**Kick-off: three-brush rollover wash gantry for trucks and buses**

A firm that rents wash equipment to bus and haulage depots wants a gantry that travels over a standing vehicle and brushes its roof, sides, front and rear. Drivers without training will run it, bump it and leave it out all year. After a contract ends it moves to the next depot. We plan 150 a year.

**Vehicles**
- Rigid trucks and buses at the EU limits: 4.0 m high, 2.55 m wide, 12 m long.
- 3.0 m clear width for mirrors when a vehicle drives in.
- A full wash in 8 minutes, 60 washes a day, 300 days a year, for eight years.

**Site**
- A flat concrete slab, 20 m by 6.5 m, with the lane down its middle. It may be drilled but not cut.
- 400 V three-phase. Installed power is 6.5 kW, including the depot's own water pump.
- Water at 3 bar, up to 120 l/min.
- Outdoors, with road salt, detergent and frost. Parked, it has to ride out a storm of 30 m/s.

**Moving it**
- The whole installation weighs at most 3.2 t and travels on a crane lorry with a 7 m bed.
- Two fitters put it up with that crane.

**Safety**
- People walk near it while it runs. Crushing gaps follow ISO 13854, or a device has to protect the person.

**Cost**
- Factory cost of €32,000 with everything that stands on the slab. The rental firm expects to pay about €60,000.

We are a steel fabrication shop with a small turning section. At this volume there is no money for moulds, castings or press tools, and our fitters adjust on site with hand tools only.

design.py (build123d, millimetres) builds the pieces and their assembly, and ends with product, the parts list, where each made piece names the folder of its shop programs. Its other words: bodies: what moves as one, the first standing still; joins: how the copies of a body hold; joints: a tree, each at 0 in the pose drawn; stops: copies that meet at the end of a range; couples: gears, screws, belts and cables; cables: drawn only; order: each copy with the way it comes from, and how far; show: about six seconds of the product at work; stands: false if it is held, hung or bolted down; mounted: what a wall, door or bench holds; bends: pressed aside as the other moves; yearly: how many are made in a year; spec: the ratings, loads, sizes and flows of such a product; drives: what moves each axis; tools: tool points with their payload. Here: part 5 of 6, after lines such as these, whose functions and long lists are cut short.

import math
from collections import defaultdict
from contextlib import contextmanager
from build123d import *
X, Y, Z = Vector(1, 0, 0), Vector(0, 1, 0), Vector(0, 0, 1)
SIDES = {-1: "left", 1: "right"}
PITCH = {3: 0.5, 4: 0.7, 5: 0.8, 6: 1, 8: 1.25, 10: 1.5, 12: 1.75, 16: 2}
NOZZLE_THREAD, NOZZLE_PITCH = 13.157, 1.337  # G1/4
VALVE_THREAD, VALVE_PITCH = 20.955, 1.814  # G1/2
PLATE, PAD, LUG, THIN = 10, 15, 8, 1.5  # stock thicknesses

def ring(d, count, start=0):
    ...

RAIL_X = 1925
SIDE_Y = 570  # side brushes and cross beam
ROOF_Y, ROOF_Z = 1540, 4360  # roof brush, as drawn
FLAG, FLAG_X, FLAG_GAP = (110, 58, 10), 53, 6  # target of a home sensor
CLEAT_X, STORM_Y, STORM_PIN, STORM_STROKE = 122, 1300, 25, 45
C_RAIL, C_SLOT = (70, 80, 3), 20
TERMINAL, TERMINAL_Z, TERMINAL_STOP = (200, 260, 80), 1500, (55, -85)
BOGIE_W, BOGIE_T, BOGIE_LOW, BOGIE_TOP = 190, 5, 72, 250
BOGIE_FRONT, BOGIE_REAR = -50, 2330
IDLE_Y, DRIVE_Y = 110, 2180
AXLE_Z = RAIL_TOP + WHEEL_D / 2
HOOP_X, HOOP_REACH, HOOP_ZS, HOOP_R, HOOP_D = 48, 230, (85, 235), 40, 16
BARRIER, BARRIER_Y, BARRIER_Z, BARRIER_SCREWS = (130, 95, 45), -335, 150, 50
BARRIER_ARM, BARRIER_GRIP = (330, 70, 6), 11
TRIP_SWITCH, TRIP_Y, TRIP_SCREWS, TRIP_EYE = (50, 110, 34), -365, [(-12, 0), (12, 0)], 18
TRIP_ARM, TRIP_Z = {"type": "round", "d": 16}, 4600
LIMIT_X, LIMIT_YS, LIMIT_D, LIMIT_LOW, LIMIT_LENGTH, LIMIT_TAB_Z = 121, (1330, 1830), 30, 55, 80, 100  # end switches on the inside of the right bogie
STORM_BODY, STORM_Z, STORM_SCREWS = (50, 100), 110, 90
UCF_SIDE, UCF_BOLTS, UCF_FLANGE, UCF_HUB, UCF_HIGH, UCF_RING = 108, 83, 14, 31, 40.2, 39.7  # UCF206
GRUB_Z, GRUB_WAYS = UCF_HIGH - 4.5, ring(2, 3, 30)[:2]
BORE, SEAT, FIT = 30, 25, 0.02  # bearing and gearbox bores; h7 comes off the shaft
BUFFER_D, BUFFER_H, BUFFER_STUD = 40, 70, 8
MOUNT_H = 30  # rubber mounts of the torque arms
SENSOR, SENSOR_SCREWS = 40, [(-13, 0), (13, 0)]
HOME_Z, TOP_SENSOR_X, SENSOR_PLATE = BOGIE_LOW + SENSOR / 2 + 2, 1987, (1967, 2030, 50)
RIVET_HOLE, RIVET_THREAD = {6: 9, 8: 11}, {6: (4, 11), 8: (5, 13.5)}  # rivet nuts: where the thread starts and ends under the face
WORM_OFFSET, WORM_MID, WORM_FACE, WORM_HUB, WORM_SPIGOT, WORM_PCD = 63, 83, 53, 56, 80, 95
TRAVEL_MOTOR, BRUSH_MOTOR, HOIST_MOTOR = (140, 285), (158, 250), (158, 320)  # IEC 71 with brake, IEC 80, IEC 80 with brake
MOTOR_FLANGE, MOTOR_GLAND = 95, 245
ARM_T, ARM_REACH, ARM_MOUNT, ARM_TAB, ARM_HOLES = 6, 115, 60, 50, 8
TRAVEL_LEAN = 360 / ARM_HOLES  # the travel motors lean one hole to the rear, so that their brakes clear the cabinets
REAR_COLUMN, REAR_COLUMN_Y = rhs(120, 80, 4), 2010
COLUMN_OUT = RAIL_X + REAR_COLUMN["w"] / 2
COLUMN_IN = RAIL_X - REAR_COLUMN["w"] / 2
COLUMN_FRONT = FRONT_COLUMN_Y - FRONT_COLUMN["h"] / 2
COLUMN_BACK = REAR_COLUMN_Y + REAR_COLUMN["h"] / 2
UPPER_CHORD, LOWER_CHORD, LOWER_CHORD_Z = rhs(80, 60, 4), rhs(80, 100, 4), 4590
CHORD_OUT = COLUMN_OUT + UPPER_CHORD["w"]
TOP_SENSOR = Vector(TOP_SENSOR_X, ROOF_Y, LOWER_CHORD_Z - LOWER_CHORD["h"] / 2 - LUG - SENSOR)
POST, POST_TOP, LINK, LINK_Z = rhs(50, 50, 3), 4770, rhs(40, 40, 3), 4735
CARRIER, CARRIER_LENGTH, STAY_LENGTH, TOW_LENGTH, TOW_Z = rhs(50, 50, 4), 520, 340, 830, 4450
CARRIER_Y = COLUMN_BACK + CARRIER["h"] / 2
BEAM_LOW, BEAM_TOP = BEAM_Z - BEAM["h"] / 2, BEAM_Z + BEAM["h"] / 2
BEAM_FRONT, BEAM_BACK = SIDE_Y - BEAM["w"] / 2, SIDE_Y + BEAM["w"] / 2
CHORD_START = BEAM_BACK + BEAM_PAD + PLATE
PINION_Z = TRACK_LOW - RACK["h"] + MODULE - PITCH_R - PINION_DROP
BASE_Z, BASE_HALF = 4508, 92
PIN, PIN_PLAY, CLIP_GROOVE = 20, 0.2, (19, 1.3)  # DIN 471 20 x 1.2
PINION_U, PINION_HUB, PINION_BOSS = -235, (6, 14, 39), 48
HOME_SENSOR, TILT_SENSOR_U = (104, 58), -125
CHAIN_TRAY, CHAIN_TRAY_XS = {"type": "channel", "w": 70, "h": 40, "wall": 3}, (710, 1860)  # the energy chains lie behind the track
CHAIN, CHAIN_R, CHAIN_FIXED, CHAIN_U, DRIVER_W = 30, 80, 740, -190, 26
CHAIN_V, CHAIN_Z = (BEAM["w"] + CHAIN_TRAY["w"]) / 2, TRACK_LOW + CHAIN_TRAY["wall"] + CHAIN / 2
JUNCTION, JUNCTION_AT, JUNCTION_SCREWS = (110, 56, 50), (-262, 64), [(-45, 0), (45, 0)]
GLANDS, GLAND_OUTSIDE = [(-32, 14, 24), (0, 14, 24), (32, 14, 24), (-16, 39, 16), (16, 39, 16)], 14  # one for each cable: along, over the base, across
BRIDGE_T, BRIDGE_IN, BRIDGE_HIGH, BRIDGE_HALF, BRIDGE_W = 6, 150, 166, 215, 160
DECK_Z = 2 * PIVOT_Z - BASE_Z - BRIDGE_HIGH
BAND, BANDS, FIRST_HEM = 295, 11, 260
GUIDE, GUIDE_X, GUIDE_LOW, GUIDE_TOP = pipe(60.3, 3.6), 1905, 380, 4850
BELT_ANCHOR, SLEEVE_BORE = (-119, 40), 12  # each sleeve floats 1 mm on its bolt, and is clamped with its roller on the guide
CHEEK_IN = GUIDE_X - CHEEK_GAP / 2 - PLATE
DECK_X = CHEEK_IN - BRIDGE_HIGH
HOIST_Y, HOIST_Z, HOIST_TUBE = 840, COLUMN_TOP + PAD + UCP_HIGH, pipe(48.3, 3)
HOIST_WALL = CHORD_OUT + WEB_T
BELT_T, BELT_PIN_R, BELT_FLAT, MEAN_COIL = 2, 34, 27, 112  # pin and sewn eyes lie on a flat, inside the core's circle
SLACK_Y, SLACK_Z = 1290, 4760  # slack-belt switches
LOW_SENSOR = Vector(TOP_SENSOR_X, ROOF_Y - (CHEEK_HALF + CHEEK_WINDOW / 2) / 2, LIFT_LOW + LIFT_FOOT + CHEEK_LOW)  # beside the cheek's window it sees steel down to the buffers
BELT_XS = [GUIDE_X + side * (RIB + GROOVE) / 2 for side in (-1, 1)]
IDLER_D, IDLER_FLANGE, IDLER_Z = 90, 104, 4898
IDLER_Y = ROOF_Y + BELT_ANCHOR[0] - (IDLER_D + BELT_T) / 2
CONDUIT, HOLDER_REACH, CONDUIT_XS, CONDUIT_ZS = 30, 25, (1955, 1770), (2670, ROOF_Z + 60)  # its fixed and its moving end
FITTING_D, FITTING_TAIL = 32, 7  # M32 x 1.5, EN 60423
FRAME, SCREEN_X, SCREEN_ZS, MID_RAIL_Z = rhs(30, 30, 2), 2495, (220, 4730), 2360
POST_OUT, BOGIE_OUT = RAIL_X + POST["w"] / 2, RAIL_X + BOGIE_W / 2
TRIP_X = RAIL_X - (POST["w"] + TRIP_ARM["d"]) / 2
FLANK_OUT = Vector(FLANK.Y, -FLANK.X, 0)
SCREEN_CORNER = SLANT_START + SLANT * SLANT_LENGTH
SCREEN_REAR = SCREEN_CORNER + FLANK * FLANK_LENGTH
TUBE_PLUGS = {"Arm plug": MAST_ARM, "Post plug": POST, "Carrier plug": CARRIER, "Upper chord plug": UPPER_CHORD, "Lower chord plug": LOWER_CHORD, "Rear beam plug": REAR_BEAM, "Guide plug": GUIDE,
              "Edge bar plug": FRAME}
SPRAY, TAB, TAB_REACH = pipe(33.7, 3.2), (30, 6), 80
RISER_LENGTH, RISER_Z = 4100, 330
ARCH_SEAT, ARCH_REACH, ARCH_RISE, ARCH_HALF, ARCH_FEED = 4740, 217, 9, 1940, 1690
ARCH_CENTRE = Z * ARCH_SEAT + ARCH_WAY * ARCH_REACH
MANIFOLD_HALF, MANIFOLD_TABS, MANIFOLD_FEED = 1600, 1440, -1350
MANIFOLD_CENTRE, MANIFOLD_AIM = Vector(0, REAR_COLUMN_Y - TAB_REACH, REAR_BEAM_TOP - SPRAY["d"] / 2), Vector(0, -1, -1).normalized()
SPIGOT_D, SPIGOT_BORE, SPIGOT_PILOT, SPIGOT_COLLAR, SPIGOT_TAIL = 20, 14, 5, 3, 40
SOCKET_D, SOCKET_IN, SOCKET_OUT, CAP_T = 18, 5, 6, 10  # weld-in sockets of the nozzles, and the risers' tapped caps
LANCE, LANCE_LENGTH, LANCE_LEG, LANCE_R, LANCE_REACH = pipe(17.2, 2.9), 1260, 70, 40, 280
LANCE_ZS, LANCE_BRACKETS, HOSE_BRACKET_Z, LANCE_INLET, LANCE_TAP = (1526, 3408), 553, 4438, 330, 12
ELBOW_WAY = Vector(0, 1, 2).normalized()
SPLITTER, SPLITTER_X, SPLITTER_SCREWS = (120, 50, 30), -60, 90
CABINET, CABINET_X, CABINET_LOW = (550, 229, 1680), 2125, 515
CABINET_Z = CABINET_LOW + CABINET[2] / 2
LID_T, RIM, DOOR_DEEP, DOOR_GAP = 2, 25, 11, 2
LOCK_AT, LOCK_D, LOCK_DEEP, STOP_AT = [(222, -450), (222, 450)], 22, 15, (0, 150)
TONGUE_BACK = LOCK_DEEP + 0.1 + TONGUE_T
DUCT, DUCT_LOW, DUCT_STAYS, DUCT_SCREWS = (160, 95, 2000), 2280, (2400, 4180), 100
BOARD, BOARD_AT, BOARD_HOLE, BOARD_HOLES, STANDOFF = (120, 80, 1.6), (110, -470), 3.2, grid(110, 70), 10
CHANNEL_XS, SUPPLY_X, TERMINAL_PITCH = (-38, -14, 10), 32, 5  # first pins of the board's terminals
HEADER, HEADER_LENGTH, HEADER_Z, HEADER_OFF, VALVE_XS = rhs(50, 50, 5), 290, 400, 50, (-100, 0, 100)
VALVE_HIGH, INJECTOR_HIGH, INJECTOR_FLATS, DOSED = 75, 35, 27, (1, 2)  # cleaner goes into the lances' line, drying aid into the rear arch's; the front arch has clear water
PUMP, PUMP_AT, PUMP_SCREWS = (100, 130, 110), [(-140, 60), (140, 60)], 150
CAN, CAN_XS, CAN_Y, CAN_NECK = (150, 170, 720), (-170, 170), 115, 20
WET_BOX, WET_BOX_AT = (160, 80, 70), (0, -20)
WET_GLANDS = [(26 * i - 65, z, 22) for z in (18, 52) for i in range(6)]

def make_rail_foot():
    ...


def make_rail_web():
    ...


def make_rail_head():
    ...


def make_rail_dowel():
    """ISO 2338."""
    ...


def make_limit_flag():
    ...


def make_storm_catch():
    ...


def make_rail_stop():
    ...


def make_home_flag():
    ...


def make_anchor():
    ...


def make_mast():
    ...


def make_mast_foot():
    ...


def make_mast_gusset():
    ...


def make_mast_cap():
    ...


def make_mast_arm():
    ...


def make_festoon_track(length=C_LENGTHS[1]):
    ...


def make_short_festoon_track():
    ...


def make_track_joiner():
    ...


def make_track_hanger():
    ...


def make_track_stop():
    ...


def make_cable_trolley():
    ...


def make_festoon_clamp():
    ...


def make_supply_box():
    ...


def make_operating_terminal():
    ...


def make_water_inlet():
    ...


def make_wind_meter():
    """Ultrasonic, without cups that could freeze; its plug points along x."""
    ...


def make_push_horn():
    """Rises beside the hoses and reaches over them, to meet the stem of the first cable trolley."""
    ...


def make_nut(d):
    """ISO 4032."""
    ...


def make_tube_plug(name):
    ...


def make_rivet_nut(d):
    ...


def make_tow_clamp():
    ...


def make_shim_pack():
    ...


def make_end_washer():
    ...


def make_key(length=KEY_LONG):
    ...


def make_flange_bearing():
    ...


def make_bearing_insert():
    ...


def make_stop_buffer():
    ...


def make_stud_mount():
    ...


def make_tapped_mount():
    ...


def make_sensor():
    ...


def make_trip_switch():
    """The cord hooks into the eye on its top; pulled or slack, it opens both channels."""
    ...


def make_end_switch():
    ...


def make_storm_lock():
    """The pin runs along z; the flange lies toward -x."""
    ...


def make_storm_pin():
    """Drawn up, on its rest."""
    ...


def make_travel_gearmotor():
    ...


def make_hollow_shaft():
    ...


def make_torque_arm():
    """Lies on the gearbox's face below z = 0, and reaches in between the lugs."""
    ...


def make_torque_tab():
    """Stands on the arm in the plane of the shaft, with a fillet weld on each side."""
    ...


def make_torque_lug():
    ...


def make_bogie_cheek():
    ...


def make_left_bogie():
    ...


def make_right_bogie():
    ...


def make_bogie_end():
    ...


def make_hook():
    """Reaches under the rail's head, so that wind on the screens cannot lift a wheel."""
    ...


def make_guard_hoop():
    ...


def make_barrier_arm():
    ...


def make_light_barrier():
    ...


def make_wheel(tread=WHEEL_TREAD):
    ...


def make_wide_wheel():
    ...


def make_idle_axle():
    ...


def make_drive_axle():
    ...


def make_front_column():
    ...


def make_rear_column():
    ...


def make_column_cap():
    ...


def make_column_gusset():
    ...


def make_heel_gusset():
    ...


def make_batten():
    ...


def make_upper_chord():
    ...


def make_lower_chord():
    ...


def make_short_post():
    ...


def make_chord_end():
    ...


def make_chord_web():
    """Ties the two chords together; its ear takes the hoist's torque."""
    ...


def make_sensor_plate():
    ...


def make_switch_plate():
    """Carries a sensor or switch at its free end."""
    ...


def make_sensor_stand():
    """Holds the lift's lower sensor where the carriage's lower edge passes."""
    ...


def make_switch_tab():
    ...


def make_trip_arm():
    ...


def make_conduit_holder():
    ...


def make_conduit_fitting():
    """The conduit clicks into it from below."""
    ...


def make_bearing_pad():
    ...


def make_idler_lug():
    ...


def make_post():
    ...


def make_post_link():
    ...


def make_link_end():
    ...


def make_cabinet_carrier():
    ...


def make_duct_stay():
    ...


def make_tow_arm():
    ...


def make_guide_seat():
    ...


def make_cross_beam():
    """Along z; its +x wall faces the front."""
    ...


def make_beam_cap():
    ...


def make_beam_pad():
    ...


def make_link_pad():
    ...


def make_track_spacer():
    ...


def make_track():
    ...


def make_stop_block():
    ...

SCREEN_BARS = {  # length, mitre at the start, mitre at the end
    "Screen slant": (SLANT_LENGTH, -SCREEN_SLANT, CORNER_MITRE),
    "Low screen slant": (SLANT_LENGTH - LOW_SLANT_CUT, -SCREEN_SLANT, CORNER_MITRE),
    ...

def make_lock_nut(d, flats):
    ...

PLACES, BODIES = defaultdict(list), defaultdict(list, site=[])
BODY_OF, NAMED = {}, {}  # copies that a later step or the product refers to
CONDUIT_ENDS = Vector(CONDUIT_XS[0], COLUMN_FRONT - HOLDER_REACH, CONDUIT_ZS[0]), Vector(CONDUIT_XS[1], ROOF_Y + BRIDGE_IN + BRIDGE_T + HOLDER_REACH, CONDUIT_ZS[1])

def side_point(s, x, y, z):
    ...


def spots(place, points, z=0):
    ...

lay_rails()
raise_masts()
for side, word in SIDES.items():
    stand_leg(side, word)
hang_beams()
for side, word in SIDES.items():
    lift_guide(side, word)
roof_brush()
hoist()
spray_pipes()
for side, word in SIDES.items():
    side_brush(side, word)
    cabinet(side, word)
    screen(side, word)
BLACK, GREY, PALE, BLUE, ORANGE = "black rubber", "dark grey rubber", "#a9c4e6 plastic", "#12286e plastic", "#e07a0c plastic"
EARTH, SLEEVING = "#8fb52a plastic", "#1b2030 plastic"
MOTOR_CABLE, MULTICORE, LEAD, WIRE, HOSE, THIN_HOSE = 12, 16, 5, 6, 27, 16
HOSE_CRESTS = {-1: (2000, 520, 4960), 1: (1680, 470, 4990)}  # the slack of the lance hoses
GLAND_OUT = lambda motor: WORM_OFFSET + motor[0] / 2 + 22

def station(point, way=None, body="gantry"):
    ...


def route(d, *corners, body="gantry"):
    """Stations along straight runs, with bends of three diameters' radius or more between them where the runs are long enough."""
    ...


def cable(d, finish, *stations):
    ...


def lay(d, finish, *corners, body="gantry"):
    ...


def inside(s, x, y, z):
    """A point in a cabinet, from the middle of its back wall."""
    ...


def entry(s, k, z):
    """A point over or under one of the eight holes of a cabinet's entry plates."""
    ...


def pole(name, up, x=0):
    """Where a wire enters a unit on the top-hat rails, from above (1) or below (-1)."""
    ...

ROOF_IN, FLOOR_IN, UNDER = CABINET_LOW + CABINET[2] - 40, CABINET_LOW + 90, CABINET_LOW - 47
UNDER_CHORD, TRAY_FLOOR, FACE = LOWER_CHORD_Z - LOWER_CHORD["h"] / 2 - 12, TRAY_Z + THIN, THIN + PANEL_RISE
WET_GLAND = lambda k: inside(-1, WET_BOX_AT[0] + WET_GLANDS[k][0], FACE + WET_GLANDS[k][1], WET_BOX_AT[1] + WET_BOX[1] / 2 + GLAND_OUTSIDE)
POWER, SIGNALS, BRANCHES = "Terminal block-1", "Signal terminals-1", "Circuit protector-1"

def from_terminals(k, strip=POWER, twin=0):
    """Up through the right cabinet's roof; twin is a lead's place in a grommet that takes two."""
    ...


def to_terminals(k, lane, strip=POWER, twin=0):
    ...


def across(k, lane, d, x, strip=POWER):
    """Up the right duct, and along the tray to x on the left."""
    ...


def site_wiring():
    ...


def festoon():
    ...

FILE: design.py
def leg_cables(s, word):
    p, deck, under = lambda x, y, z: side_point(s, x, y, z), BOGIE_TOP + LEAD / 2, UNDER + 8
    lanes = [COLUMN_OUT + 3 + (LEAD + 0.3) * k for k in range(4)]
    along = lambda x, y: [p(x, y, deck), p(x, CARRIER_Y, deck), p(x, CARRIER_Y, under)]
    gland = p(BOGIE_OUT + WORM_MID, DRIVE_Y, AXLE_Z) + Vector(0, -GLAND_OUT(TRAVEL_MOTOR), MOTOR_GLAND).rotate(Axis.X, -TRAVEL_LEAN)
    grommet, loop = entry(s, 0 if s > 0 else 2, UNDER - MOTOR_CABLE / 2), X * (100 * s)
    crest = gland + Vector(0, math.tan(math.radians(TRAVEL_LEAN)), 1) * (grommet.Z - gland.Z)
    travel = [gland, crest, crest + loop, Vector(crest.X, grommet.Y, grommet.Z) + loop, grommet]
    eye = RAIL_X - HOOP_X - HOOP_D / 2 - BARRIER_ARM[2] - BARRIER[2] / 2
    barrier = [p(eye, BARRIER_Y + BARRIER[0] / 2 + 12, BARRIER_Z), p(eye, -150, BARRIER_Z), p(eye, -90, deck), *along(lanes[0], -90)]
    plug, hook = spots(NAMED[word, "trip"], [(s * (TRIP_SWITCH[0] / 2 + 12), -35), (0, TRIP_SWITCH[1] / 2 + TRIP_EYE)], TRIP_SWITCH[2] / 2)
    trip = [plug, plug + Y * 10, p(RAIL_X - 26, plug.Y + 28, plug.Z), p(RAIL_X - 26, -100, plug.Z), p(RAIL_X - 26, -100, deck), *along(lanes[1], -100)]
    cable(3, "#8c2a22 plastic", station(hook, Z), station(p(TRIP_X, TRIP_Y, TRIP_Z), Z))  # the trip cord, taut ahead of the leg
    plug = p(RAIL_X + CLEAT_X + STORM_BODY[0] / 2 + 12, STORM_Y, STORM_Z + STORM_BODY[1] - 25)
    storm = [plug, plug + X * (25 * s), p(abs(plug.X) + 25, STORM_Y + 70, deck), *along(lanes[2], STORM_Y + 70)]
    earth = [NAMED[word, "leg earth"], p(RAIL_X + 20, COLUMN_BACK + 4, under)]
    if s < 0:
        ahead = lambda x, z: inside(s, x, FACE + WET_BOX[2] + 15, z)
        lay(MOTOR_CABLE, BLACK, *travel, entry(s, 2, FLOOR_IN), ahead(-80, -400), ahead(-80, 150), entry(s, 1, CABINET_Z + HEADER_Z - 80), entry(s, 1, TOW_Z), *across(1, 1, MOTOR_CABLE, entry(s, 1, 0).X)[::-1])
        for run, hole, k in ((barrier, 3, 11), (trip, 7, 10), (storm, 6, 9)):
            lay(LEAD, GREY, *run, entry(s, hole, under), entry(s, hole, FLOOR_IN), ahead(WET_GLANDS[k][0], -400), ahead(WET_GLANDS[k][0], 75), WET_GLAND(k) + Z * 41, WET_GLAND(k))
        lay(LEAD, EARTH, *earth, entry(s, 0, under), entry(s, 0, FLOOR_IN), inside(s, -70, 35, -70), inside(s, -230, 35, -70), NAMED[word, "shell earth"] + Z * 60, NAMED[word, "shell earth"])
        return
    lay(MOTOR_CABLE, BLACK, *travel, *to_terminals(0, 0))
    lay(LEAD, EARTH, *earth, entry(s, 7, under), *to_terminals(7, 1))
    plug = p(RAIL_X + FLAG_X, BOGIE_REAR + PLATE + SENSOR / 2, HOME_Z + SENSOR / 2 + 12)
    home = [plug, Vector(plug.X, plug.Y, under)]
    plug = LOW_SENSOR - Z * (SENSOR / 2 + 12)
    low = [plug, Vector(plug.X, plug.Y, deck + 20), *along(lanes[3], LOW_SENSOR.Y + 60)]
    ends = [[p(RAIL_X - LIMIT_X, y, z) for z in (LIMIT_LOW + LIMIT_LENGTH + 15, deck + 45)] + [p(x, y + 20, deck + 45), *along(x, y + 70)] for y, x in zip(LIMIT_YS, (COLUMN_IN - 8, COLUMN_IN - 16))]
    front, rear, frame = NAMED["Safety edge-1"], NAMED["Safety edge-2"], Z * SCREEN_ZS[0] + FLANK_OUT * (FRAME["w"] / 2 + LEAD)
    lay(LEAD, GREY, front, (front.X, front.Y, frame.Z), SCREEN_CORNER + frame, SCREEN_REAR + frame, (rear.X + 6, rear.Y, frame.Z), rear + X * 6)  # the edges are in series
    edges = [rear - X * 6, rear + Vector(-6, 0, -40), rear + Vector(-120, 0, -40), Vector(rear.X - 120, rear.Y, under)]
    for lane, (run, hole, twin) in enumerate(((barrier, 1, 0), (home, 4, 0), (trip, 5, 0), (edges, 3, 0), (ends[0], 2, -4), (ends[1], 2, 4), (storm, 6, -4), (low, 6, 4)), 2):
        lay(LEAD, GREY, *run, entry(s, hole, under) + X * twin, *to_terminals(hole, lane, SIGNALS, twin))


def trolley_cables(s, word):
    body, head = f"{word} trolley", f"{word} head"
    p = lambda u, v, z: side_point(s, RAIL_X + u, SIDE_Y + v, z)
    mouth = JUNCTION_AT[1] + JUNCTION[1] / 2 + GLAND_OUTSIDE
    gland = lambda k, ahead=0: p(JUNCTION_AT[0] + GLANDS[k][0], mouth + ahead, BASE_Z - GLANDS[k][1])
    lane, back, upper = CHORD_OUT - 15, BEAM_BACK + MULTICORE / 2, CHAIN_Z + 2 * CHAIN_R
    fixed, moving, out = side_point(s, CHAIN_FIXED, SIDE_Y + CHAIN_V, CHAIN_Z), p(CHAIN_U, CHAIN_V, upper), X * s
    if s > 0:
        feed = [*from_terminals(5), entry(1, 5, UNDER_CHORD), (lane, COLUMN_BACK, UNDER_CHORD)]
    else:
        feed = [*across(6, 0, MULTICORE, -lane), (-lane, COLUMN_BACK + 70, UNDER_CHORD)]
    rise, drop, ahead = CHAIN_TRAY_XS[1] + 40, CHAIN_FIXED - 210, CHORD_START + 30
    feed += [side_point(s, *q) for q in ((lane, ahead, UNDER_CHORD), (rise, ahead, UNDER_CHORD), (rise, back, BEAM_TOP - 30), (drop, back, BEAM_TOP - 30), (drop, back, CHAIN_Z))]
    tail = [moving, moving - out * 70, p(CHAIN_U - 70, CHAIN_V + 125, upper), gland(0, 145), gland(0)]
    cable(MULTICORE, BLACK, *route(MULTICORE, *feed, fixed - out * 90, fixed), *route(MULTICORE, *tail, body=body))
    cable(CHAIN, SLEEVING, station(fixed, out), station(moving, -out, body))  # the energy chain, 1250 long, is drawn round
    motor = p(-GLAND_OUT(BRUSH_MOTOR), MOTOR_GLAND, DECK_Z + WORM_MID)
    cable(MOTOR_CABLE, BLACK, station(gland(1), Y, body), station(gland(1, 150), Y, body), station(motor + Y * 30, -Y, head), station(motor, -Y, head))
    motor, level = p(PINION_U + 84, -BASE_HALF - LUG - 117, PINION_Z), BASE_Z - MOTOR_CABLE / 2 - 1
    lay(MOTOR_CABLE, BLACK, motor, motor + Y * 40, p(PINION_U + 86, -BASE_HALF - 20, level), p(PINION_U + 86, mouth + 75, level), gland(2, 75), gland(2), body=body)
    plug = p(HOME_SENSOR[0], HOME_SENSOR[1] + SENSOR / 2 + 12, BASE_Z - SENSOR / 2)
    lay(LEAD, GREY, plug, plug + Y * 52, gland(4, 36), gland(4), body=body)
    plug = p(TILT_SENSOR_U, SENSOR / 2 + 12, DECK_Z + BRIDGE_HIGH + SENSOR / 2)
    cable(LEAD, GREY, station(plug, Y, head), station(plug + Y * 120, Y, head), station(gland(3, 55), -Y, body), station(gland(3), -Y, body))


def lift_cables():
    fixed, moving = CONDUIT_ENDS
    gland = Vector(DECK_X + WORM_MID, ROOF_Y + GLAND_OUT(BRUSH_MOTOR), ROOF_Z + MOTOR_GLAND)
    low, over = DUCT_LOW - 14, gland.Z + 70
    feed = route(MOTOR_CABLE, *from_terminals(0), entry(1, 0, low), (fixed.X + 90, COLUMN_BACK - 60, low), (fixed.X + 90, fixed.Y, low), fixed + Vector(90, 0, 90), fixed + Z * 90, fixed)
    cable(MOTOR_CABLE, BLACK, *feed, *route(MOTOR_CABLE, moving, moving + Z * 60, (CHEEK_IN, moving.Y, moving.Z + 60), (CHEEK_IN, moving.Y, over), (gland.X, gland.Y, over), gland, body="lift"))
    cable(CONDUIT, SLEEVING, station(fixed, -Z), station(moving, Z, "lift"))  # the corrugated conduit, 2340 long, is drawn without the sag of its loop
    gland = Vector(HOIST_WALL + WORM_MID, HOIST_Y + GLAND_OUT(HOIST_MOTOR), HOIST_Z - MOTOR_GLAND)
    beside, level = CHORD_OUT + MOTOR_CABLE / 2, LOWER_CHORD_Z - 30
    feed = route(MOTOR_CABLE, *from_terminals(7), entry(1, 7, level), (beside, REAR_COLUMN_Y - 60, level), (beside, 1690, level), (beside, 1690, level - 160))
    spare = [station((beside + 15, 1660, 3720), (0, -0.15, -1)), station((beside + 30, 1600, 3640), -Y), station((beside + 40, 1540, 3720), Z)]  # slack to let the gearmotor down
    cable(MOTOR_CABLE, BLACK, *feed, *spare, *route(MOTOR_CABLE, (beside + 40, 1530, 4150), (beside, 1400, level), (beside, gland.Y + 250, level), (gland.X, gland.Y, level), gland))
    plug = TOP_SENSOR + Vector(0, SENSOR / 2 + 12, SENSOR / 2)
    lay(LEAD, GREY, *from_terminals(4, SIGNALS, -4), entry(1, 4, plug.Z) - X * 4, (plug.X + 20, COLUMN_BACK, plug.Z), (plug.X + 20, plug.Y + 100, plug.Z), plug + Y * 40, plug)
    for s in SIDES:
        plug, y, lane = side_point(s, GUIDE_X, SLACK_Y - SENSOR / 2 - 12, SLACK_Z + LUG + SENSOR / 2), SLACK_Y - 70, SENSOR_PLATE[1] + 6
        slack = [plug, *[side_point(s, *q) for q in ((GUIDE_X, y, plug.Z), (COLUMN_OUT - 4, y, plug.Z), (COLUMN_OUT - 4, y, UNDER_CHORD), (lane, y, UNDER_CHORD), (lane, COLUMN_BACK, UNDER_CHORD))]]
        if s > 0:
            lay(LEAD, GREY, *slack, entry(1, 4, UNDER_CHORD) + X * 4, *from_terminals(4, SIGNALS, 4)[::-1])
        else:
            lay(LEAD, GREY, *slack, entry(s, 6, UNDER_CHORD), entry(s, 6, ROOF_IN - 20), inside(s, 45, FACE + 8, HEADER_Z + 260), inside(s, 45, FACE + 8, 150), WET_GLAND(4) + Z * 50, WET_GLAND(4))
    drop, r = ROOF_Y + BELT_ANCHOR[0], (IDLER_D + BELT_T) / 2
    for x in [s * x for s in SIDES for x in BELT_XS]:  # polyester belts 28 x 2 are drawn round, without their sewn eyes and their turns on the drums
        cable(BELT_T, "black fabric", station((x, drop, ROOF_Z + BELT_ANCHOR[1] + PIN / 2), Z, "lift"), *[station(Vector(x, IDLER_Y, IDLER_Z) + (Y * r).rotate(Axis.X, a), Z.rotate(Axis.X, a)) for a in (0, 45, 90)],
              station((x, HOIST_Y + 60, HOIST_Z + BELT_PIN_R + 2), -Y), station((x, HOIST_Y + 4, HOIST_Z + BELT_PIN_R), -Y, "hoist drum"))

def hoses():
    tail, r = SPIGOT_COLLAR + SPIGOT_TAIL, SPRAY["d"] / 2
    valves = [inside(-1, x, FACE + HEADER_OFF, HEADER_Z + HEADER["h"] / 2 + VALVE_HIGH + INJECTOR_HIGH + SPIGOT_TAIL) for x in VALVE_XS]
    rise = lambda k, hole, z: [valves[k], valves[k] + Z * 55, entry(-1, hole, ROOF_IN - 25), entry(-1, hole, z)]
    on_beam, arch, feed = BEAM_TOP + HOSE / 2 + 1, ARCH_CENTRE + X * ARCH_FEED + Z * (r + tail), MANIFOLD_CENTRE + X * MANIFOLD_FEED - MANIFOLD_AIM * (r + tail)
    out = entry(-1, 0, 0).X
    lay(HOSE, BLACK, *rise(0, 0, on_beam), (out, BEAM_BACK - 20, on_beam), (ARCH_FEED, BEAM_BACK - 20, on_beam), (ARCH_FEED, 300, on_beam), arch + Z * 70, arch)
    out, inlet = entry(-1, 5, 0).X, Vector(SPLITTER_X, SIDE_Y, BEAM_TOP + SPLITTER[2] + SPIGOT_TAIL)
    lay(HOSE, BLACK, *rise(1, 5, on_beam), (out, BEAM_BACK - 48, on_beam), (SPLITTER_X - 400, BEAM_BACK - 48, on_beam), inlet + Vector(-190, 0, 85), inlet + Z * 85, inlet)
    bend = feed - MANIFOLD_AIM * 110
    lay(HOSE, BLACK, *rise(2, 3, bend.Z), (-COLUMN_IN + 200, bend.Y, bend.Z), bend, feed)
    for s in SIDES:
        p, out, top = lambda x, y, z: side_point(s, x, y, z), X * s, RISER_Z + RISER_LENGTH + tail
        end, riser = ARCH_CENTRE + out * (ARCH_HALF + tail), p(RAIL_X - POST["w"] / 2 + r, -TAB_REACH, top)
        cable(HOSE, BLACK, station(end, out), station(end + out * 80 + Vector(0, 25, -95), (0, 0.3, -1)), station(riser + out * 60 + Vector(0, -15, 125), (-s, 0.4, -0.6)), station(riser, -Z))
        end, riser = MANIFOLD_CENTRE + out * (MANIFOLD_HALF + tail), p(RAIL_X - TAB_REACH, COLUMN_FRONT + r, top)
        lay(HOSE, BLACK, end, end + out * 150, riser + Z * 130, riser)
        for k, z in enumerate(LANCE_ZS):
            tail_y, down = SIDE_Y + 14 * (2 * k - 1), p(POST_OUT - 10, -135 - 45 * k, HOSE_BRACKET_Z)
            start = Vector(SPLITTER_X + s * (SPLITTER[0] / 2 + 22), tail_y, BEAM_TOP + SPLITTER[2] / 2)
            elbow = p(POST_OUT - LANCE["d"] - 14, -LANCE_REACH, z + LANCE_INLET) + ELBOW_WAY * 30
            x, y, crest = HOSE_CRESTS[s]
            arc = [station(p(x - 380, tail_y, start.Z), out), station(p(x + 30 * k, y, crest - 20 * k), (s * 0.5, -1, 0)), station(p(POST_OUT + 20 * k, 20, 4860 - 15 * k), (0, -1, -0.7))]
            cable(THIN_HOSE, PALE, station(start, out), *arc, *route(THIN_HOSE, down + Z * 150, (down.X, down.Y, elbow.Z + 300), elbow + ELBOW_WAY * 90, elbow))
    for (x, z), can, k in zip(PUMP_AT, CAN_XS, DOSED):
        port, neck = inside(-1, x, FACE + PUMP[2] + 18, z), inside(-1, can, CAN_Y + CAN_NECK, LID_T - CABINET[2] / 2 + CAN[2] + 25)
        cable(8, "white plastic", station(neck - Z * CAN[2], Z), station(neck, Z), station(port - Z * 55, Z))
        tail, knee = spots(NAMED["dosing", k], [(30, 0), (60, 0)], 14)
        cable(12, "white plastic", station(port + Z * 55, Z), station(knee + Vector(0, 20, -70), Z), station(tail, tail - knee))


def stop_lead(s, word, *corners):
    """From a door's stop button to the hinge side, with a loop for the door's swing."""
    back = lambda x, z: inside(s, x, CABINET[1] - 10, STOP_AT[1] + z)
    cable(LEAD, GREY, *route(LEAD, back(STOP_AT[0] - 15, 0), back(-190, 0), back(-190, -70), body=f"{word} door"), *route(LEAD, back(-240, -70) - Y * 25, back(-240, 40) - Y * 25, *corners))


def wet_wiring():
    lay(MULTICORE, GREY, *across(2, 2, MULTICORE, entry(-1, 2, 0).X, SIGNALS), entry(-1, 2, TOW_Z), entry(-1, 2, CABINET_Z + HEADER_Z - 140), WET_GLAND(3) + Z * 70, WET_GLAND(3))
    for x, k in zip(VALVE_XS, (1, 2, 8)):
        coil = inside(-1, x, FACE + HEADER_OFF + 78, HEADER_Z + HEADER["h"] / 2 + 42)
        lay(LEAD, GREY, WET_GLAND(k), WET_GLAND(k) + Z * 100, coil + Vector(0, 35, -180), coil + Y * 35, coil)
    for (x, z), k in zip(PUMP_AT, (0, 5)):
        side = math.copysign(1, x)
        cable(LEAD, GREY, station(WET_GLAND(k), Z), station(inside(-1, x - side * PUMP[0] / 2, FACE + 30, z + 30), X * side))
    stop_lead(-1, "left", inside(-1, -240, 185, 150 + 90), WET_GLAND(7) + Vector(0, 60, 140), WET_GLAND(7) + Z * 60, WET_GLAND(7))


def panel_wiring():
    down = lambda a, b, finish, xa=0, xb=0: cable(WIRE, finish, station(pole(a, -1, xa), -Z), station(pole(b, 1, xb), -Z))
    jump = lambda a, b, up, finish, xa=0, xb=0: lay(WIRE, finish, pole(a, up, xa), pole(a, up, xa) + Z * (up * 45), pole(b, up, xb) + Z * (up * 45), pole(b, up, xb))

    def round_the_side(a, b, lane, finish, up=-1):
        """From under one unit to under another, or from over one to over another, by the free way beside the rails."""
        x, y, off = inside(1, math.copysign(214 + 7 * abs(lane), lane), 0, 0).X, a.Y + 8 * (abs(lane) % 3), 35 * up
        lay(WIRE, finish, a, a + Z * off, (x, y, a.Z + off), (x, y, b.Z + off), b + Z * off, b)

    signal, start, end = "#1f3f9a plastic", pole(POWER, -1, -100), pole("Main switch-1", 1)
    lay(WIRE, BLACK, start, start - Z * 30, start + Vector(0, 75, -30), end + Vector(0, 75, 35), end + Z * 35, end)
    jump("Main switch-1", "Breaker-1", -1, BLACK, 10, -10)
    round_the_side(pole("Breaker-1", 1), pole("Power supply-1", 1), -3, BLACK, 1)
    down("Main switch-1", "Contactor-1", BLACK, -20, -12)
    jump("Contactor-1", "Contactor-2", -1, BLACK, 0, -12)
    down("Breaker-2", "Contactor-2", BLACK, -12, 12)
    for k, load in ((2, "Inverter-1"), (3, "Inverter-3"), (4, "Reversing contactor-1")):
        round_the_side(pole(f"Breaker-{k}", 1), pole(load, 1, -20), k, BLACK, 1)
        if k < 4:
            jump(f"Breaker-{k}", f"Breaker-{k + 1}", -1, BLACK, 12, -12)
            jump(load, f"Inverter-{2 * k - 2}", 1, BLACK, 20, -20)
    jump("Safety relay-1", "Contactor-1", 1, signal, 0, 12)
    jump("Safety relay-1", "Contactor-2", 1, signal, -5)
    round_the_side(pole("Power supply-1", -1), pole(BRANCHES, -1, 13), 3, signal)
    down(BRANCHES, "Safety relay-1", signal, -13, 14)
    down(BRANCHES, "Controller-1", signal, -4, 40)  # its logic and its outputs
    down(SIGNALS, BRANCHES, signal, 100)  # the operating terminal
    down("Safety relay-1", "Inverter-1", signal, 14, -8)  # safe torque off, and the feed of the travel brakes
    round_the_side(pole("Inverter-1", -1, -20), pole(SIGNALS, -1), -4, signal)  # its brake output
    down("Controller-1", "Inverter-4", signal, 0, 20)
    round_the_side(pole("Controller-1", 1), pole("Reversing contactor-3", 1, 30), 1, signal, 1)
    for kind, count in (("Inverter", 4), ("Reversing contactor", 3)):
        for k in range(1, count):
            jump(f"{kind}-{k}", f"{kind}-{k + 1}", 1, signal, 8, -8)
    for k in (1, 2):
        jump(f"Reversing contactor-{k}", f"Reversing contactor-{k + 1}", 1, BLACK, 20, -20)
    for k in range(4):
        round_the_side(pole(f"Inverter-{k + 1}", -1), pole(POWER, -1, 20 * k), k + 1, BLACK)
    for k in range(3):
        jump(f"Reversing contactor-{k + 1}", "Current transformers-1", -1, BLACK, 0, 14 * k - 42)
    round_the_side(pole("Current transformers-1", -1, 40), pole(POWER, -1, 90), 5, BLACK)
    round_the_side(pole(POWER, -1, 140), pole(SIGNALS, -1, 150), 1, signal)  # the pairs of the motor and festoon cables
    round_the_side(pole("Controller-1", -1, 60), pole(SIGNALS, -1, 120), 6, signal)
    round_the_side(pole("Safety relay-1", -1, 5), pole(SIGNALS, -1, -20), -1, signal)
    board = lambda x, up: inside(1, BOARD_AT[0] - x + up * TERMINAL_PITCH / 2, FACE + STANDOFF + BOARD[2] + 5, BOARD_AT[1] + up * (BOARD[1] / 2 - 2))
    for k, x in enumerate(CHANNEL_XS):
        cable(WIRE, signal, station(pole("Current transformers-1", -1, 28 - 14 * k), -Z), station(board(x, 1), -Z))
        round_the_side(board(x, -1), pole("Controller-1", -1, 45 - 10 * k), 7 - k, signal)
    round_the_side(board(SUPPLY_X, -1), pole("Controller-1", -1, -50), -2, signal)
    relay = pole("Safety relay-1", -1, -6)
    stop_lead(1, "right", (relay.X, relay.Y + 45, relay.Z - 40), relay - Z * 40, relay)


def earthing(s, word):
    shell, door = NAMED[word, "shell earth"], NAMED[word, "door earth"]
    cable(LEAD, EARTH, station(shell, Z), station(shell + Vector(25, 0, 110), X), station(door + Z * 30, -Z, f"{word} door"), station(door, -Z, f"{word} door"))
    if s > 0:
        end = pole(POWER, -1, -155)
        lay(LEAD, EARTH, shell, (shell.X, shell.Y, end.Z - 40), end - Z * 40, end)
    else:
        lay(LEAD, EARTH, shell, shell + Z * 260, WET_GLAND(6) + Vector(0, 100, 180), WET_GLAND(6) + Z * 70, WET_GLAND(6))


def foot_tufts(s, word):
    for angle in [half + 14 * k for half in (0, 180) for k in range(-3, 4)]:
        way = Vector(math.cos(math.radians(angle)), math.sin(math.radians(angle)), 0)
        p = lambda r, z: side_point(s, RAIL_X, SIDE_Y, z) + way * r
        cable(40, BLUE, station(p(180, FIRST_HEM + 5), -Z, f"{word} brush"), station(p(150, 70 + angle % 3 * 18), -Z - way * 0.3, f"{word} brush"))


site_wiring()
festoon()
lift_cables()
hoses()
wet_wiring()
panel_wiring()
for side, word in SIDES.items():
    leg_cables(side, word)
    trolley_cables(side, word)
    earthing(side, word)
    foot_tufts(side, word)


# ---------------------------------------------------------------- What is made and what is bought

GALVANISED, STAINLESS = "galvanised steel", "stainless steel"
MADE = [  # material, finish, pieces
    ("mild steel S235", "dark grey zinc steel", ["Rail foot", "Rail web", "Rail head", "Rail stop", "Home flag", "Limit flag", "Storm catch"]),
    ("mild steel S235", GALVANISED, [
        "Mast", "Mast foot", "Mast gusset", "Mast cap", "Mast arm", "Left bogie", "Right bogie", "Bogie cheek", "Bogie end", "Hook", "Guard hoop", "Barrier arm",
        "Sensor plate", "Conduit holder", "Chain tray", "Chain driver", "Torque lug", "Front column", "Rear column", "Column cap", "Column gusset", "Heel gusset", "Batten", "Upper chord", "Lower chord",
        "Short post", "Chord end", "Chord web", "Bearing pad", "Idler lug", "Post", "Post link", "Link end", "Cabinet carrier", "Duct stay", "Tow arm",
        "Guide seat", "Cross beam", "Beam cap", "Beam pad", "Link pad", "Track spacer", "Track", "Stop block", "Rear beam", "Rear beam foot",
        "Trolley spine", "Spine end", "Motor plate", "Gimbal eye", "Head deck", "Core plug", "Side core",
        "Roof core", "Guide stay", "Inner cheek", "Outer cheek", "Hoist tube", *SCREEN_BARS, "Screen lug",
        "Corner upright", "Edge stay", "Edge bar", "Rack bar", "Push horn", "Trip arm", "Switch plate", "Switch tab", "Sensor stand"]),
    ("structural steel S355", GALVANISED, ["Trolley base", "Torque arm", "Torque tab", "Bridge", "Track end", "Hoist drive stub", "Hoist idle stub"]),
    ("steel C45", "zinc steel", ["Wheel", "Wide wheel", "Idle axle", "Drive axle", "Pinion", "Gimbal cross"]),
    ("stainless steel 304", STAINLESS, [
        "Guide", "Guide foot", "Roller sleeve", "Trolley axle", "End washer", "Riser", "Arch pipe", "Roof manifold", "Pipe cap", "Hose spigot", "Branch spigot", "Pipe tab",
        "Spindle", "Roof drive stub", "Roof idle stub", "Brush flange", "Idler pin", "Arch bracket", "Lance bracket", "Lance", "Water header", "Header end"]),
    ("aluminium 6061-T6", "aluminium", ["Drum", "Spindle housing", "Bearing spacer", "Inner spacer", "Seal cover"]),
    ("aluminium 5052-H32", "white paint", ["Sign"]),
    ("acetal (POM)", "white plastic", ["Trolley roller", "Guide roller", "Belt idler"]),
    ("steel DC01", "#b9b6b0 paint", ["Cabinet shell", "Cabinet lid", "Cabinet front", "Door"]),
    ("galvanised steel DX51D", GALVANISED, ["Switchgear panel", "Wet panel", "Duct", "Cable tray", "Belt cover"]),
    ("fabric", "#152a80 fabric", ["Screen"]),
    ("FR4", "green", ["Current board"]),
]


def thread(male, d, start, end, pitch=None):
    return {"male": male, "d": d, "pitch": pitch or PITCH[d], "from": start, "to": end}


def unit(name, material, finish, grams, *threads):
    return {"bought": name, "material": material, "finish": finish, "grams": grams, **({"threads": threads} if threads else {})}


def worm_unit(kind, name, grams):
    flange = [thread(False, 8, (*p, side * WORM_FACE), (*p, side * (WORM_FACE - 14))) for p in ring(WORM_PCD, 4) for side in (-1, 1)]
    return {f"{kind} gearmotor": unit(name, "aluminium", "#4b4f3c paint", grams, *flange), f"{kind} hollow shaft": unit(name, "steel", "bright steel", 950)}


TRAVERSE = "helical gear motor 400 V 0.25 kW, 40:1, 34 rpm, 60 N m, IP66, with encoder"
UCF, UCP, BALL_BEARING = "wash-down flanged ball bearing unit, size 206, shaft 30", "wash-down ball bearing pillow block, size 206, shaft 30", "deep groove ball bearing 6207-2RS"
STORM_LOCK = "spring-loaded locking bolt 25 mm, stroke 45, with rest position and switch, stainless"
LOCK, HINGE = "quarter-turn cabinet lock 22 mm, wing knob", "weld-on cabinet hinge 16 x 80 with loose pin"
GRUBS = [thread(False, 6, Vector(way) * (UCF_RING / 2) + Z * GRUB_Z, Vector(way) * (BORE / 2) + Z * GRUB_Z) for way in GRUB_WAYS]
HALF_INCH = thread(True, VALVE_THREAD, (0, 0, 0), (0, 0, -10), VALVE_PITCH)
FILAMENT = "polyethylene filament on pliable backing"
BOUGHT = {
    **worm_unit("Travel", "worm gear motor 400 V 0.37 kW, size 63, 50:1, 27 rpm, 90 N m, IP66, with encoder and spring brake 2 N m, coil 24 V", 13000),
    **worm_unit("Brush", "worm gear motor 400 V 0.75 kW, size 63, 12.5:1, 112 rpm, 54 N m, IP66", 15000),
    **worm_unit("Hoist", "worm gear motor 400 V 0.75 kW, size 63, 60:1, 23 rpm, 135 N m, IP66, with spring brake and encoder", 19000),
    "Traverse gearmotor": unit(TRAVERSE, "aluminium", "#4b4f3c paint", 8500),
    "Traverse output": unit(TRAVERSE, "steel", "bright steel", 400, thread(False, 10, (0, 0, PINION_HUB[2] - 1), (0, 0, PINION_HUB[2] - 25))),
    "Flange bearing": unit(UCF, "cast iron", "dark grey paint", 960),
    "Flange bearing insert": unit(UCF, "stainless steel 420", STAINLESS, 140, *GRUBS),
    "Pillow block": unit(UCP, "cast iron", "dark grey paint", 1160),
    "Pillow block insert": unit(UCP, "stainless steel 420", STAINLESS, 140, *GRUBS),
    "Ball bearing outer ring": unit(BALL_BEARING, "bearing steel 100Cr6", "bright steel", 200),
    "Ball bearing inner ring": unit(BALL_BEARING, "bearing steel 100Cr6", "bright steel", 90),
    "Shaft seal": unit("rotary shaft seal 45 x 62 x 8, type AS, nbr", "rubber", "black rubber", 25),
    "Top seal": unit("rotary shaft seal 30 x 47 x 7, type AS, nbr", "rubber", "black rubber", 14),
    "Rack": unit("rack module 4, 30 x 30, zinc-plated, cut to length and drilled", "steel C45", "zinc steel", 21000),
    "Rail dowel": unit("parallel pin ISO 2338 8 m6 x 40, stainless", "stainless steel 304", STAINLESS, 16),
    "Shim pack": unit("shim rings DIN 988 30 x 42, stainless, packed to fit: 0.5 to 5", "stainless steel 304", STAINLESS, 13),
    "Storm lock": unit(STORM_LOCK, "stainless steel 304", STAINLESS, 1600),
    "Storm pin": unit(STORM_LOCK, "stainless steel 304", STAINLESS, 1000),
    "Key": unit("parallel key DIN6885 A 8 x 7 x 50, steel C45", "steel C45", "bright steel", 21),
    "Short key": unit("parallel key DIN6885 A 8 x 7 x 25, steel C45", "steel C45", "bright steel", 10),
    "Circlip 20": {**unit("shaft circlip DIN 471 20 x 1.2, groove 19 x 1.3, stainless", "stainless spring steel 301", STAINLESS, 1.3), "flexible": True},
    "Circlip 35": {**unit("shaft circlip DIN 471 35 x 1.5, groove 33 x 1.6, stainless", "stainless spring steel 301", STAINLESS, 4), "flexible": True},
    "Flanged bush": unit("flanged plain bush 16 x 18 x 12, flange 24, plastic", "filled pa6", "dark grey plastic", 1.2),
    "Shoulder screw": unit("shoulder screw 16 x 16, M12, ISO 7379, stainless", "stainless steel 304", STAINLESS, 70, thread(True, 12, (0, 0, 0), (0, 0, -18))),
    "Stop buffer": unit("rubber stop buffer 40 x 70, stud M8", "rubber", "black rubber", 120, thread(True, 8, (0, 0, 0), (0, 0, -BUFFER_STUD))),
    "Centring spring": unit("polyurethane spring 50 x 84, 90 Shore A, 700 N/mm, stud M8", "TPU", "black rubber", 220, thread(True, 8, (0, 0, 0), (0, 0, -BUFFER_STUD))),
    "Stud mount": unit("rubber buffer mount 40 x 30 M8, stud and tapped hole", "rubber", "black rubber", 87, thread(True, 8, (0, 0, 0), (0, 0, -ARM_T - 8)), thread(False, 8, (0, 0, MOUNT_H), (0, 0, MOUNT_H - 10))),
    "Tapped mount": unit("rubber buffer mount 40 x 30 M8, two tapped holes", "rubber", "black rubber", 80, thread(False, 8, (0, 0, 0), (0, 0, 10)), thread(False, 8, (0, 0, MOUNT_H), (0, 0, MOUNT_H - 10))),
    "Anchor": unit("concrete screw 12 x 100, hexagon flange head", "steel", "zinc steel", 30),
    **{f"Nut M{d}": {"bought": f"ISO4032 M{d}"} for d in (3, 5, 6, 10)},
    **{f"Rivet nut M{d}": unit(f"rivet nut M{d}, knurled, small head, stainless", "stainless steel 304", STAINLESS, d - 2, thread(False, d, (0, 0, -start), (0, 0, -end))) for d, (start, end) in RIVET_THREAD.items()},
    "Earth stud": unit("earthing weld stud M6 x 12 with flange 16", "mild steel S235", "copper", 3, thread(True, 6, (0, 0, 1), (0, 0, 13))),
    "Earth lug": unit("ring cable lug DIN 46234 6 mm for 4 mm2", "copper", "tin", 1.5),
    "Hose end": unit("water hose 19 x 27, 10 bar, its end", "rubber EPDM", "black rubber", 14),
    "Hose clip": unit("worm-drive hose clip DIN 3017 20 to 32 x 9, stainless", "stainless steel 304", STAINLESS, 16),
    "Conduit fitting": unit("conduit fitting M32 x 1.5 for 30 mm corrugated conduit, with grommet and strain relief", "PA6", "black plastic", 15, thread(True, FITTING_D, (0, 0, LUG), (0, 0, -FITTING_TAIL), 1.5)),
    "Fitting nut": unit("lock nut M32 x 1.5", "brass", "nickel", 14, thread(False, FITTING_D, (0, 0, 0), (0, 0, 5), 1.5)),
    "Tow clamp": unit("split block clamp for 18, 30 and 30 mm, on its weld plate", "steel", "dark grey plastic", 350),
    **{name: unit(f"ribbed tube plug {stock.get('w', stock.get('d'))} x {stock.get('h', stock.get('d'))}, wall {stock['wall']}", "HDPE", "black plastic", 20) for name, stock in TUBE_PLUGS.items()},
    "Washer": {"bought": "ISO7089 M12"},
    "Cloth washer": unit("wide washer ISO 7093 M6, stainless", "stainless steel 304", STAINLESS, 3),
    "Eyelet": unit("tarpaulin eyelet 12 mm with washer, stainless", "stainless steel 304", STAINLESS, 2),
    "Door gasket": unit("hollow D door seal 12 x 14, self-adhesive, joined to a frame", "rubber EPDM", "black rubber", 330),
    "Belt pin": unit("grooved pin ISO 8740 8 x 80, stainless", "stainless steel 304", STAINLESS, 31),
    "Short festoon track": unit("festoon C-track 70 x 80 x 3, 2 m", "steel", "dark grey zinc steel", 12500),
    "Festoon track": unit("festoon C-track 70 x 80 x 3, 6 m", "steel", "dark grey zinc steel", 37500),
    "Track joiner": unit("festoon track joint clamp for C-track 70 x 80", "steel", "dark grey zinc steel", 2300),
    "Track hanger": unit("festoon track hanger clamp for C-track 70 x 80", "steel", "dark grey zinc steel", 650, thread(False, 10, (0, C_RAIL[1] / 2 + PAD, 0), (0, C_RAIL[1] / 2, 0))),
    "Track stop": unit("festoon end stop clamp for C-track 70 x 80", "steel", "zinc steel", 300),
    "Cable trolley": unit("festoon cable trolley with saddle, 40 kg", "steel", "dark grey zinc steel", 3200),
    "Festoon clamp": unit("festoon end clamp with saddle for C-track 70 x 80", "steel", "dark grey zinc steel", 3200),
    "Supply box": unit("supply panel 400 V with isolator, fuses 16 A, residual-current breaker type B and through terminals, IP65", "PC", "grey plastic", 2500),
    "Operating terminal": unit("operating terminal 24 V with display, programme and jog keys, start, stop, reset, key switch, input 4 to 20 mA and contacts 2 NC for the stop button, IP65", "PC", "grey plastic", 1800,
                               thread(False, LOCK_D, (*TERMINAL_STOP, TERMINAL[2]), (*TERMINAL_STOP, TERMINAL[2] - 13), 1.5)),
    "Water inlet": unit("water inlet unit with strainer, backflow preventer EN 12729, frost blow-out valve for air and two 19 mm hose couplings", "PP", "grey plastic", 3500),
    "Wind meter": unit("ultrasonic wind meter 24 V, 0 to 40 m/s, 4 to 20 mA, M12 plug, IP66", "PC", "grey plastic", 250),
    "Sensor": unit("inductive sensor 40 x 40, 24 V PNP, flush, range 20 mm, turnable head, M12 plug, IP69K", "PBT-GF30", "#d8a018 plastic", 130),
    "Tilt sensor": unit("two-axis inclination sensor 40 x 40, 24 V, 15 degrees each way, M12 plug, IP69K", "PBT-GF30", "#d8a018 plastic", 130),
    "End switch": unit("inductive sensor M30 x 1.5, 24 V PNP, normally closed, range 15 mm, M12 plug, IP69K", "PBT-GF30", "#a8301e plastic", 130, thread(True, LIMIT_D, (0, 0, 10), (0, 0, LIMIT_LENGTH), 1.5)),
    "Switch nut": unit("lock nut M30 x 1.5", "brass", "nickel", 16, thread(False, LIMIT_D, (0, 0, 0), (0, 0, 5), 1.5)),
    "Slack switch": unit("slack-belt switch 24 V with two roller arms, positive opening, M12 plug, IP67", "PBT-GF30", "#d8a018 plastic", 220),
    "Trip switch": unit("rope-pull safety switch 24 V, 2 NC, latching, with rope tensioner, IP67", "PBT-GF30", "#2c2f28 plastic", 300),
    "Safety edge": unit("safety edge 40 x 130, 1700 long, switches within 10 mm, overtravel 90 mm, 8k2, in its aluminium rail, IP67", "rubber EPDM", "black rubber", 3000),
    "Light barrier": unit("through-beam light barrier 24 V, sender or receiver, in guard housing, IP69K", "PBT-GF30", "#2c2f28 plastic", 450),
    "Junction box": unit("junction box IP67 with parted terminals for 400 V and 24 V and five glands", "PC", "grey plastic", 240),
    "Wet junction box": unit("junction box IP67 with terminals and twelve glands", "PC", "grey plastic", 520),
    "Orange side segment": unit("side brush segment 1000 x 295, orange", FILAMENT, ORANGE, 2000),
    "Blue side segment": unit("side brush segment 1000 x 295, blue", FILAMENT, BLUE, 2000),
    "Top segment": unit("side brush top segment 1000 x 250 on a stiff half shell, blue", FILAMENT, BLUE, 1100),
    "Foot segment": unit("side brush foot segment 1000 x 330, blue", FILAMENT, BLUE, 1800),
    "Orange roof segment": unit("roof brush segment 1000 x 300, orange", FILAMENT, ORANGE, 2200),
    "Blue roof segment": unit("roof brush segment 1000 x 300, blue", FILAMENT, BLUE, 2200),
    "Roof end segment": unit("roof brush end segment 1000 x 300, orange", FILAMENT, ORANGE, 2500),
    "Screen tie": unit("polyester tarpaulin strap 8 x 2, 170 long, with buckle, 1.5 kN", "fabric", "black fabric", 5),
    "Post tie": unit("polyester tarpaulin strap 8 x 2, 300 long, with buckle, 1.5 kN", "fabric", "black fabric", 7),
    "Nozzle": unit("flat fan nozzle G1/4, 65 degrees, 1.5 l/min at 3 bar, with check valve and seal ring", "PP", "black plastic", 6, thread(True, NOZZLE_THREAD, (0, 0, 0), (0, 0, -8), NOZZLE_PITCH)),
    "Nozzle socket": unit("weld-in socket G1/4, 18 x 11, stainless", "stainless steel 304", STAINLESS, 11, thread(False, NOZZLE_THREAD, (0, 0, SOCKET_OUT), (0, 0, -SOCKET_IN), NOZZLE_PITCH)),
    "Frost valve": unit("frost drain valve G1/4, opens under 3 degrees C", "brass", "nickel", 80, thread(True, NOZZLE_THREAD, (0, 0, 0), (0, 0, -8), NOZZLE_PITCH)),
    "Lance tail": unit("weld-in elbow hose tail for 10 mm hose, stainless", "stainless steel 304", STAINLESS, 33),
    "Hose elbow": unit("elbow hose tail M8 x 1 for 10 mm hose", "brass", "brass", 35, thread(True, 8, (0, 0, 0), (0, 0, -4), 1)),
    "Splitter": unit("distributor block, one 19 mm and four 10 mm hose tails", "PP", "dark grey plastic", 180),
    "Solenoid valve": unit("water solenoid valve 2/2, G1/2, 24 V DC 8 W, closed at rest", "brass", "brass", 600, HALF_INCH, thread(False, VALVE_THREAD, (0, 0, VALVE_HIGH), (0, 0, VALVE_HIGH - 11), VALVE_PITCH)),
    "Check valve": unit("check valve G1/2 with 19 mm hose tail", "brass", "brass", 170, HALF_INCH),
    "Injector": unit("dosing injector G1/2 with check valves for water and chemical, and 19 mm hose tail", "stainless steel 316", STAINLESS, 170, HALF_INCH,
                     thread(False, 8, (INJECTOR_FLATS / 2, 0, INJECTOR_HIGH / 2), (INJECTOR_FLATS / 2 - 7, 0, INJECTOR_HIGH / 2), 1)),
    "Dosing pump": unit("diaphragm dosing pump 24 V 20 W, 6 l/h, EPDM seals", "PP", "#2b62b0 plastic", 1600),
    "Chemical can": unit("slim chemical tank 16 l, 150 x 170 x 720, with filler and suction cap", "HDPE", "white plastic", 1100),
    "Cable entry": unit("cable entry plate with 8 single or twin grommets 19 mm and strain relief, IP66", "PA6", "black plastic", 130),
    "Hose entry": unit("hose entry plate with 8 grommets 33 mm and strain relief, IP66", "PA6", "black plastic", 110),
    "Fixed knuckle": unit(HINGE + ", frame half", "mild steel S235", "black paint", 60),
    "Door knuckle": unit(HINGE + ", door half", "mild steel S235", "black paint", 60),
    "Hinge pin": unit("grooved hinge pin 8 x 76 with head", "stainless steel 304", "black paint", 35),
    "Lock housing": unit(LOCK, "PA6-GF30", "black plastic", 10, thread(True, LOCK_D, (0, 0, 0), (0, 0, -15), 1.5)),
    "Lock plug": unit(LOCK, "PA6-GF30", "black plastic", 12, thread(False, 6, (0, 0, -TONGUE_BACK), (0, 0, 12 - TONGUE_BACK))),
    "Lock nut": unit("lock nut M22 x 1.5", "brass", "nickel", 10, thread(False, LOCK_D, (0, 0, 0), (0, 0, 5), 1.5)),
    "Lock tongue": unit("ramped cam tongue 45 mm for quarter-turn locks", "steel", "zinc steel", 20),
    "Stop button": unit("emergency stop button 22 mm, 40 mm head, twist release", "PA6", "red plastic", 28, thread(True, LOCK_D, (0, 0, 0), (0, 0, -13), 1.5)),
    "Stop contacts": unit("contact block 2 NC for emergency stop, with fixing ring", "PA6", "grey plastic", 32, thread(False, LOCK_D, (0, 0, 0), (0, 0, 13), 1.5)),
    "DIN rail": unit("top-hat rail EN 60715 35 x 7.5, 390 long", "steel", "zinc steel", 130),
    "Standoff": unit("hexagon standoff M3 x 10, male and female", "brass", "nickel", 2, thread(True, 3, (0, 0, 0), (0, 0, -6)), thread(False, 3, (0, 0, STANDOFF), (0, 0, STANDOFF - 7))),
    "Main switch": unit("main switch 400 V 25 A, 4 poles, DIN rail clip", "PA6", "#c9b11c plastic", 350),
    "Breaker": unit("circuit breaker 400 V C10, 3 poles, DIN rail clip", "PA6", "white plastic", 350),
    "Contactor": unit("safety contactor 400 V 25 A, coil 24 V, DIN rail clip", "PA6", "dark grey plastic", 500),
    "Reversing contactor": unit("reversing starter 400 V 1.5 kW with overload trip, coil 24 V, DIN rail clip", "PA6", "dark grey plastic", 750),
    "Inverter": unit("frequency inverter 400 V 0.75 kW 2.3 A, safe torque off, brake output, finned heat sink, DIN rail clip", "PC-ABS V0", "#39434d plastic", 1000),
    "Power supply": unit("power supply 400 V to 24 V 10 A 240 W, DIN rail clip", "aluminium", "aluminium", 750),
    "Circuit protector": unit("electronic circuit breaker 24 V, 4 channels of 4 A, DIN rail clip", "PA6", "grey plastic", 120),
    "Safety relay": unit("safety relay 24 V, two channels, input for 8k2 safety edges, monitored reset, direct and delayed outputs, DIN rail clip", "PA6", "yellow plastic", 350),
    "Controller": unit("programmable controller 24 V, 40 inputs with 5 encoder counters, 24 outputs, 8 analogue inputs, bus port, DIN rail clip", "PC-ABS V0", "#55606a plastic", 700),
    "Current transformers": unit("three current transformers 5 A to 5 mA, DIN rail clip", "PA6", "black plastic", 400),
    "Terminal block": unit("terminal strip 2.5 mm2, 48 ways with earth, DIN rail clip", "PA6", "grey plastic", 550),
    "Signal terminals": unit("double-deck terminal strip 1.5 mm2, 120 ways, DIN rail clip", "PA6", "grey plastic", 700),
}
STANDARDS = {"Bolt": "ISO4017", "Cap screw": "ISO4762", "Set screw": "ISO4026"}
SOCKET_SCREW = {"material": "stainless steel 304", "finish": STAINLESS}
FASTENERS = {name: {"bought": name.replace(kind, standard), **({} if kind == "Bolt" else SOCKET_SCREW)} for name in PLACES for kind, standard in STANDARDS.items() if name.startswith(f"{kind} M")}


def copies(name, piece):
    return [place * piece for place in PLACES[name]]


if __name__ == "__main__":
    assembly = Compound(children=[
        *copies("Rail foot", make_rail_foot()),  # Rail foot
        *copies("Rail web", make_rail_web()),  # Rail web
        *copies("Rail head", make_rail_head()),  # Rail head
        *copies("Rail stop", make_rail_stop()),  # Rail stop
        *copies("Anchor", make_anchor()),  # Anchor
        *copies("Home flag", make_home_flag()),  # Home flag
        *copies("Rail dowel", make_rail_dowel()),  # Rail dowel
        *copies("Limit flag", make_limit_flag()),  # Limit flag
        *copies("Storm catch", make_storm_catch()),  # Storm catch
        *copies("Mast foot", make_mast_foot()),  # Mast foot
        *copies("Mast", make_mast()),  # Mast
        *copies("Mast gusset", make_mast_gusset()),  # Mast gusset
        *copies("Mast cap", make_mast_cap()),  # Mast cap
        *copies("Mast arm", make_mast_arm()),  # Mast arm
        *copies("Arm plug", make_tube_plug("Arm plug")),  # Arm plug
        *copies("Rivet nut M8", make_rivet_nut(8)),  # Rivet nut M8
        *copies("Short festoon track", make_short_festoon_track()),  # Short festoon track
        *copies("Track hanger", make_track_hanger()),  # Track hanger
        *copies("Track joiner", make_track_joiner()),  # Track joiner
        *copies("Festoon track", make_festoon_track()),  # Festoon track
        *copies("Festoon clamp", make_festoon_clamp()),  # Festoon clamp
        *copies("Cable trolley", make_cable_trolley()),  # Cable trolley
        *copies("Track stop", make_track_stop()),  # Track stop
        *copies("Supply box", make_supply_box()),  # Supply box
        *copies("Operating terminal", make_operating_terminal()),  # Operating terminal
        *copies("Water inlet", make_water_inlet()),  # Water inlet
        *copies("Wind meter", make_wind_meter()),  # Wind meter
        *copies("Left bogie", make_left_bogie()),  # Left bogie
        *copies("Bogie cheek", make_bogie_cheek()),  # Bogie cheek
        *copies("Bogie end", make_bogie_end()),  # Bogie end
        *copies("Torque lug", make_torque_lug()),  # Torque lug
        *copies("Barrier arm", make_barrier_arm()),  # Barrier arm
        *copies("Guard hoop", make_guard_hoop()),  # Guard hoop
        *copies("Front column", make_front_column()),  # Front column
        *copies("Rear column", make_rear_column()),  # Rear column
        *copies("Column gusset", make_column_gusset()),  # Column gusset
        *copies("Heel gusset", make_heel_gusset()),  # Heel gusset
        *copies("Batten", make_batten()),  # Batten
        *copies("Column cap", make_column_cap()),  # Column cap
        *copies("Lower chord", make_lower_chord()),  # Lower chord
        *copies("Short post", make_short_post()),  # Short post
        *copies("Upper chord", make_upper_chord()),  # Upper chord
        *copies("Chord end", make_chord_end()),  # Chord end
        *copies("Chord web", make_chord_web()),  # Chord web
        *copies("Bearing pad", make_bearing_pad()),  # Bearing pad
        *copies("Idler lug", make_idler_lug()),  # Idler lug
        *copies("Cabinet carrier", make_cabinet_carrier()),  # Cabinet carrier
        *copies("Duct stay", make_duct_stay()),  # Duct stay
        *copies("Guide seat", make_guide_seat()),  # Guide seat
        *copies("Post", make_post()),  # Post
        *copies("Post link", make_post_link()),  # Post link
        *copies("Link end", make_link_end()),  # Link end
        *copies("Rivet nut M6", make_rivet_nut(6)),  # Rivet nut M6
        *copies("Post plug", make_tube_plug("Post plug")),  # Post plug
        *copies("Lower chord plug", make_tube_plug("Lower chord plug")),  # Lower chord plug
        *copies("Upper chord plug", make_tube_plug("Upper chord plug")),  # Upper chord plug
        *copies("Carrier plug", make_tube_plug("Carrier plug")),  # Carrier plug
        *copies("Idle axle", make_idle_axle()),  # Idle axle
        *copies("Key", make_key()),  # Key
        *copies("Wide wheel", make_wide_wheel()),  # Wide wheel
        *copies("Flange bearing", make_flange_bearing()),  # Flange bearing
        *copies("Flange bearing insert", make_bearing_insert()),  # Flange bearing insert
        *copies("Shim pack", make_shim_pack()),  # Shim pack
        *copies("Nut M10", make_nut(10)),  # Nut M10
        *copies("Drive axle", make_drive_axle()),  # Drive axle
        *copies("Travel gearmotor", make_travel_gearmotor()),  # Travel gearmotor
        *copies("Travel hollow shaft", make_hollow_shaft()),  # Travel hollow shaft
        *copies("Torque arm", make_torque_arm()),  # Torque arm
        *copies("Torque tab", make_torque_tab()),  # Torque tab
        *copies("Stud mount", make_stud_mount()),  # Stud mount
        *copies("Tapped mount", make_tapped_mount()),  # Tapped mount
        *copies("End washer", make_end_washer()),  # End washer
        *copies("Stop buffer", make_stop_buffer()),  # Stop buffer
        *copies("Light barrier", make_light_barrier()),  # Light barrier
        *copies("Trip switch", make_trip_switch()),  # Trip switch
        *copies("Trip arm", make_trip_arm()),  # Trip arm
        *copies("Storm lock", make_storm_lock()),  # Storm lock
        *copies("Storm pin", make_storm_pin()),  # Storm pin
        *copies("Hook", make_hook()),  # Hook
        *copies("Right bogie", make_right_bogie()),  # Right bogie
        *copies("Sensor plate", make_sensor_plate()),  # Sensor plate
        *copies("Sensor stand", make_sensor_stand()),  # Sensor stand
        *copies("Switch plate", make_switch_plate()),  # Switch plate
        *copies("Switch tab", make_switch_tab()),  # Switch tab
        *copies("End switch", make_end_switch()),  # End switch

        *copies("Switch nut", make_lock_nut(LIMIT_D, 36)),  # Switch nut
        *copies("Conduit holder", make_conduit_holder()),  # Conduit holder
        *copies("Tow arm", make_tow_arm()),  # Tow arm
        *copies("Tow clamp", make_tow_clamp()),  # Tow clamp
        *copies("Push horn", make_push_horn()),  # Push horn
        *copies("Conduit fitting", make_conduit_fitting()),  # Conduit fitting
        *copies("Fitting nut", make_lock_nut(FITTING_D, 36)),  # Fitting nut
        *copies("Wheel", make_wheel()),  # Wheel
        *copies("Sensor", make_sensor()),  # Sensor
        *copies("Cross beam", make_cross_beam()),  # Cross beam
        *copies("Stop block", make_stop_block()),  # Stop block
        *copies("Beam cap", make_beam_cap()),  # Beam cap
        *copies("Beam pad", make_beam_pad()),  # Beam pad
        *copies("Link pad", make_link_pad()),  # Link pad
        *copies("Track spacer", make_track_spacer()),  # Track spacer
        *copies("Track", make_track()),  # Track
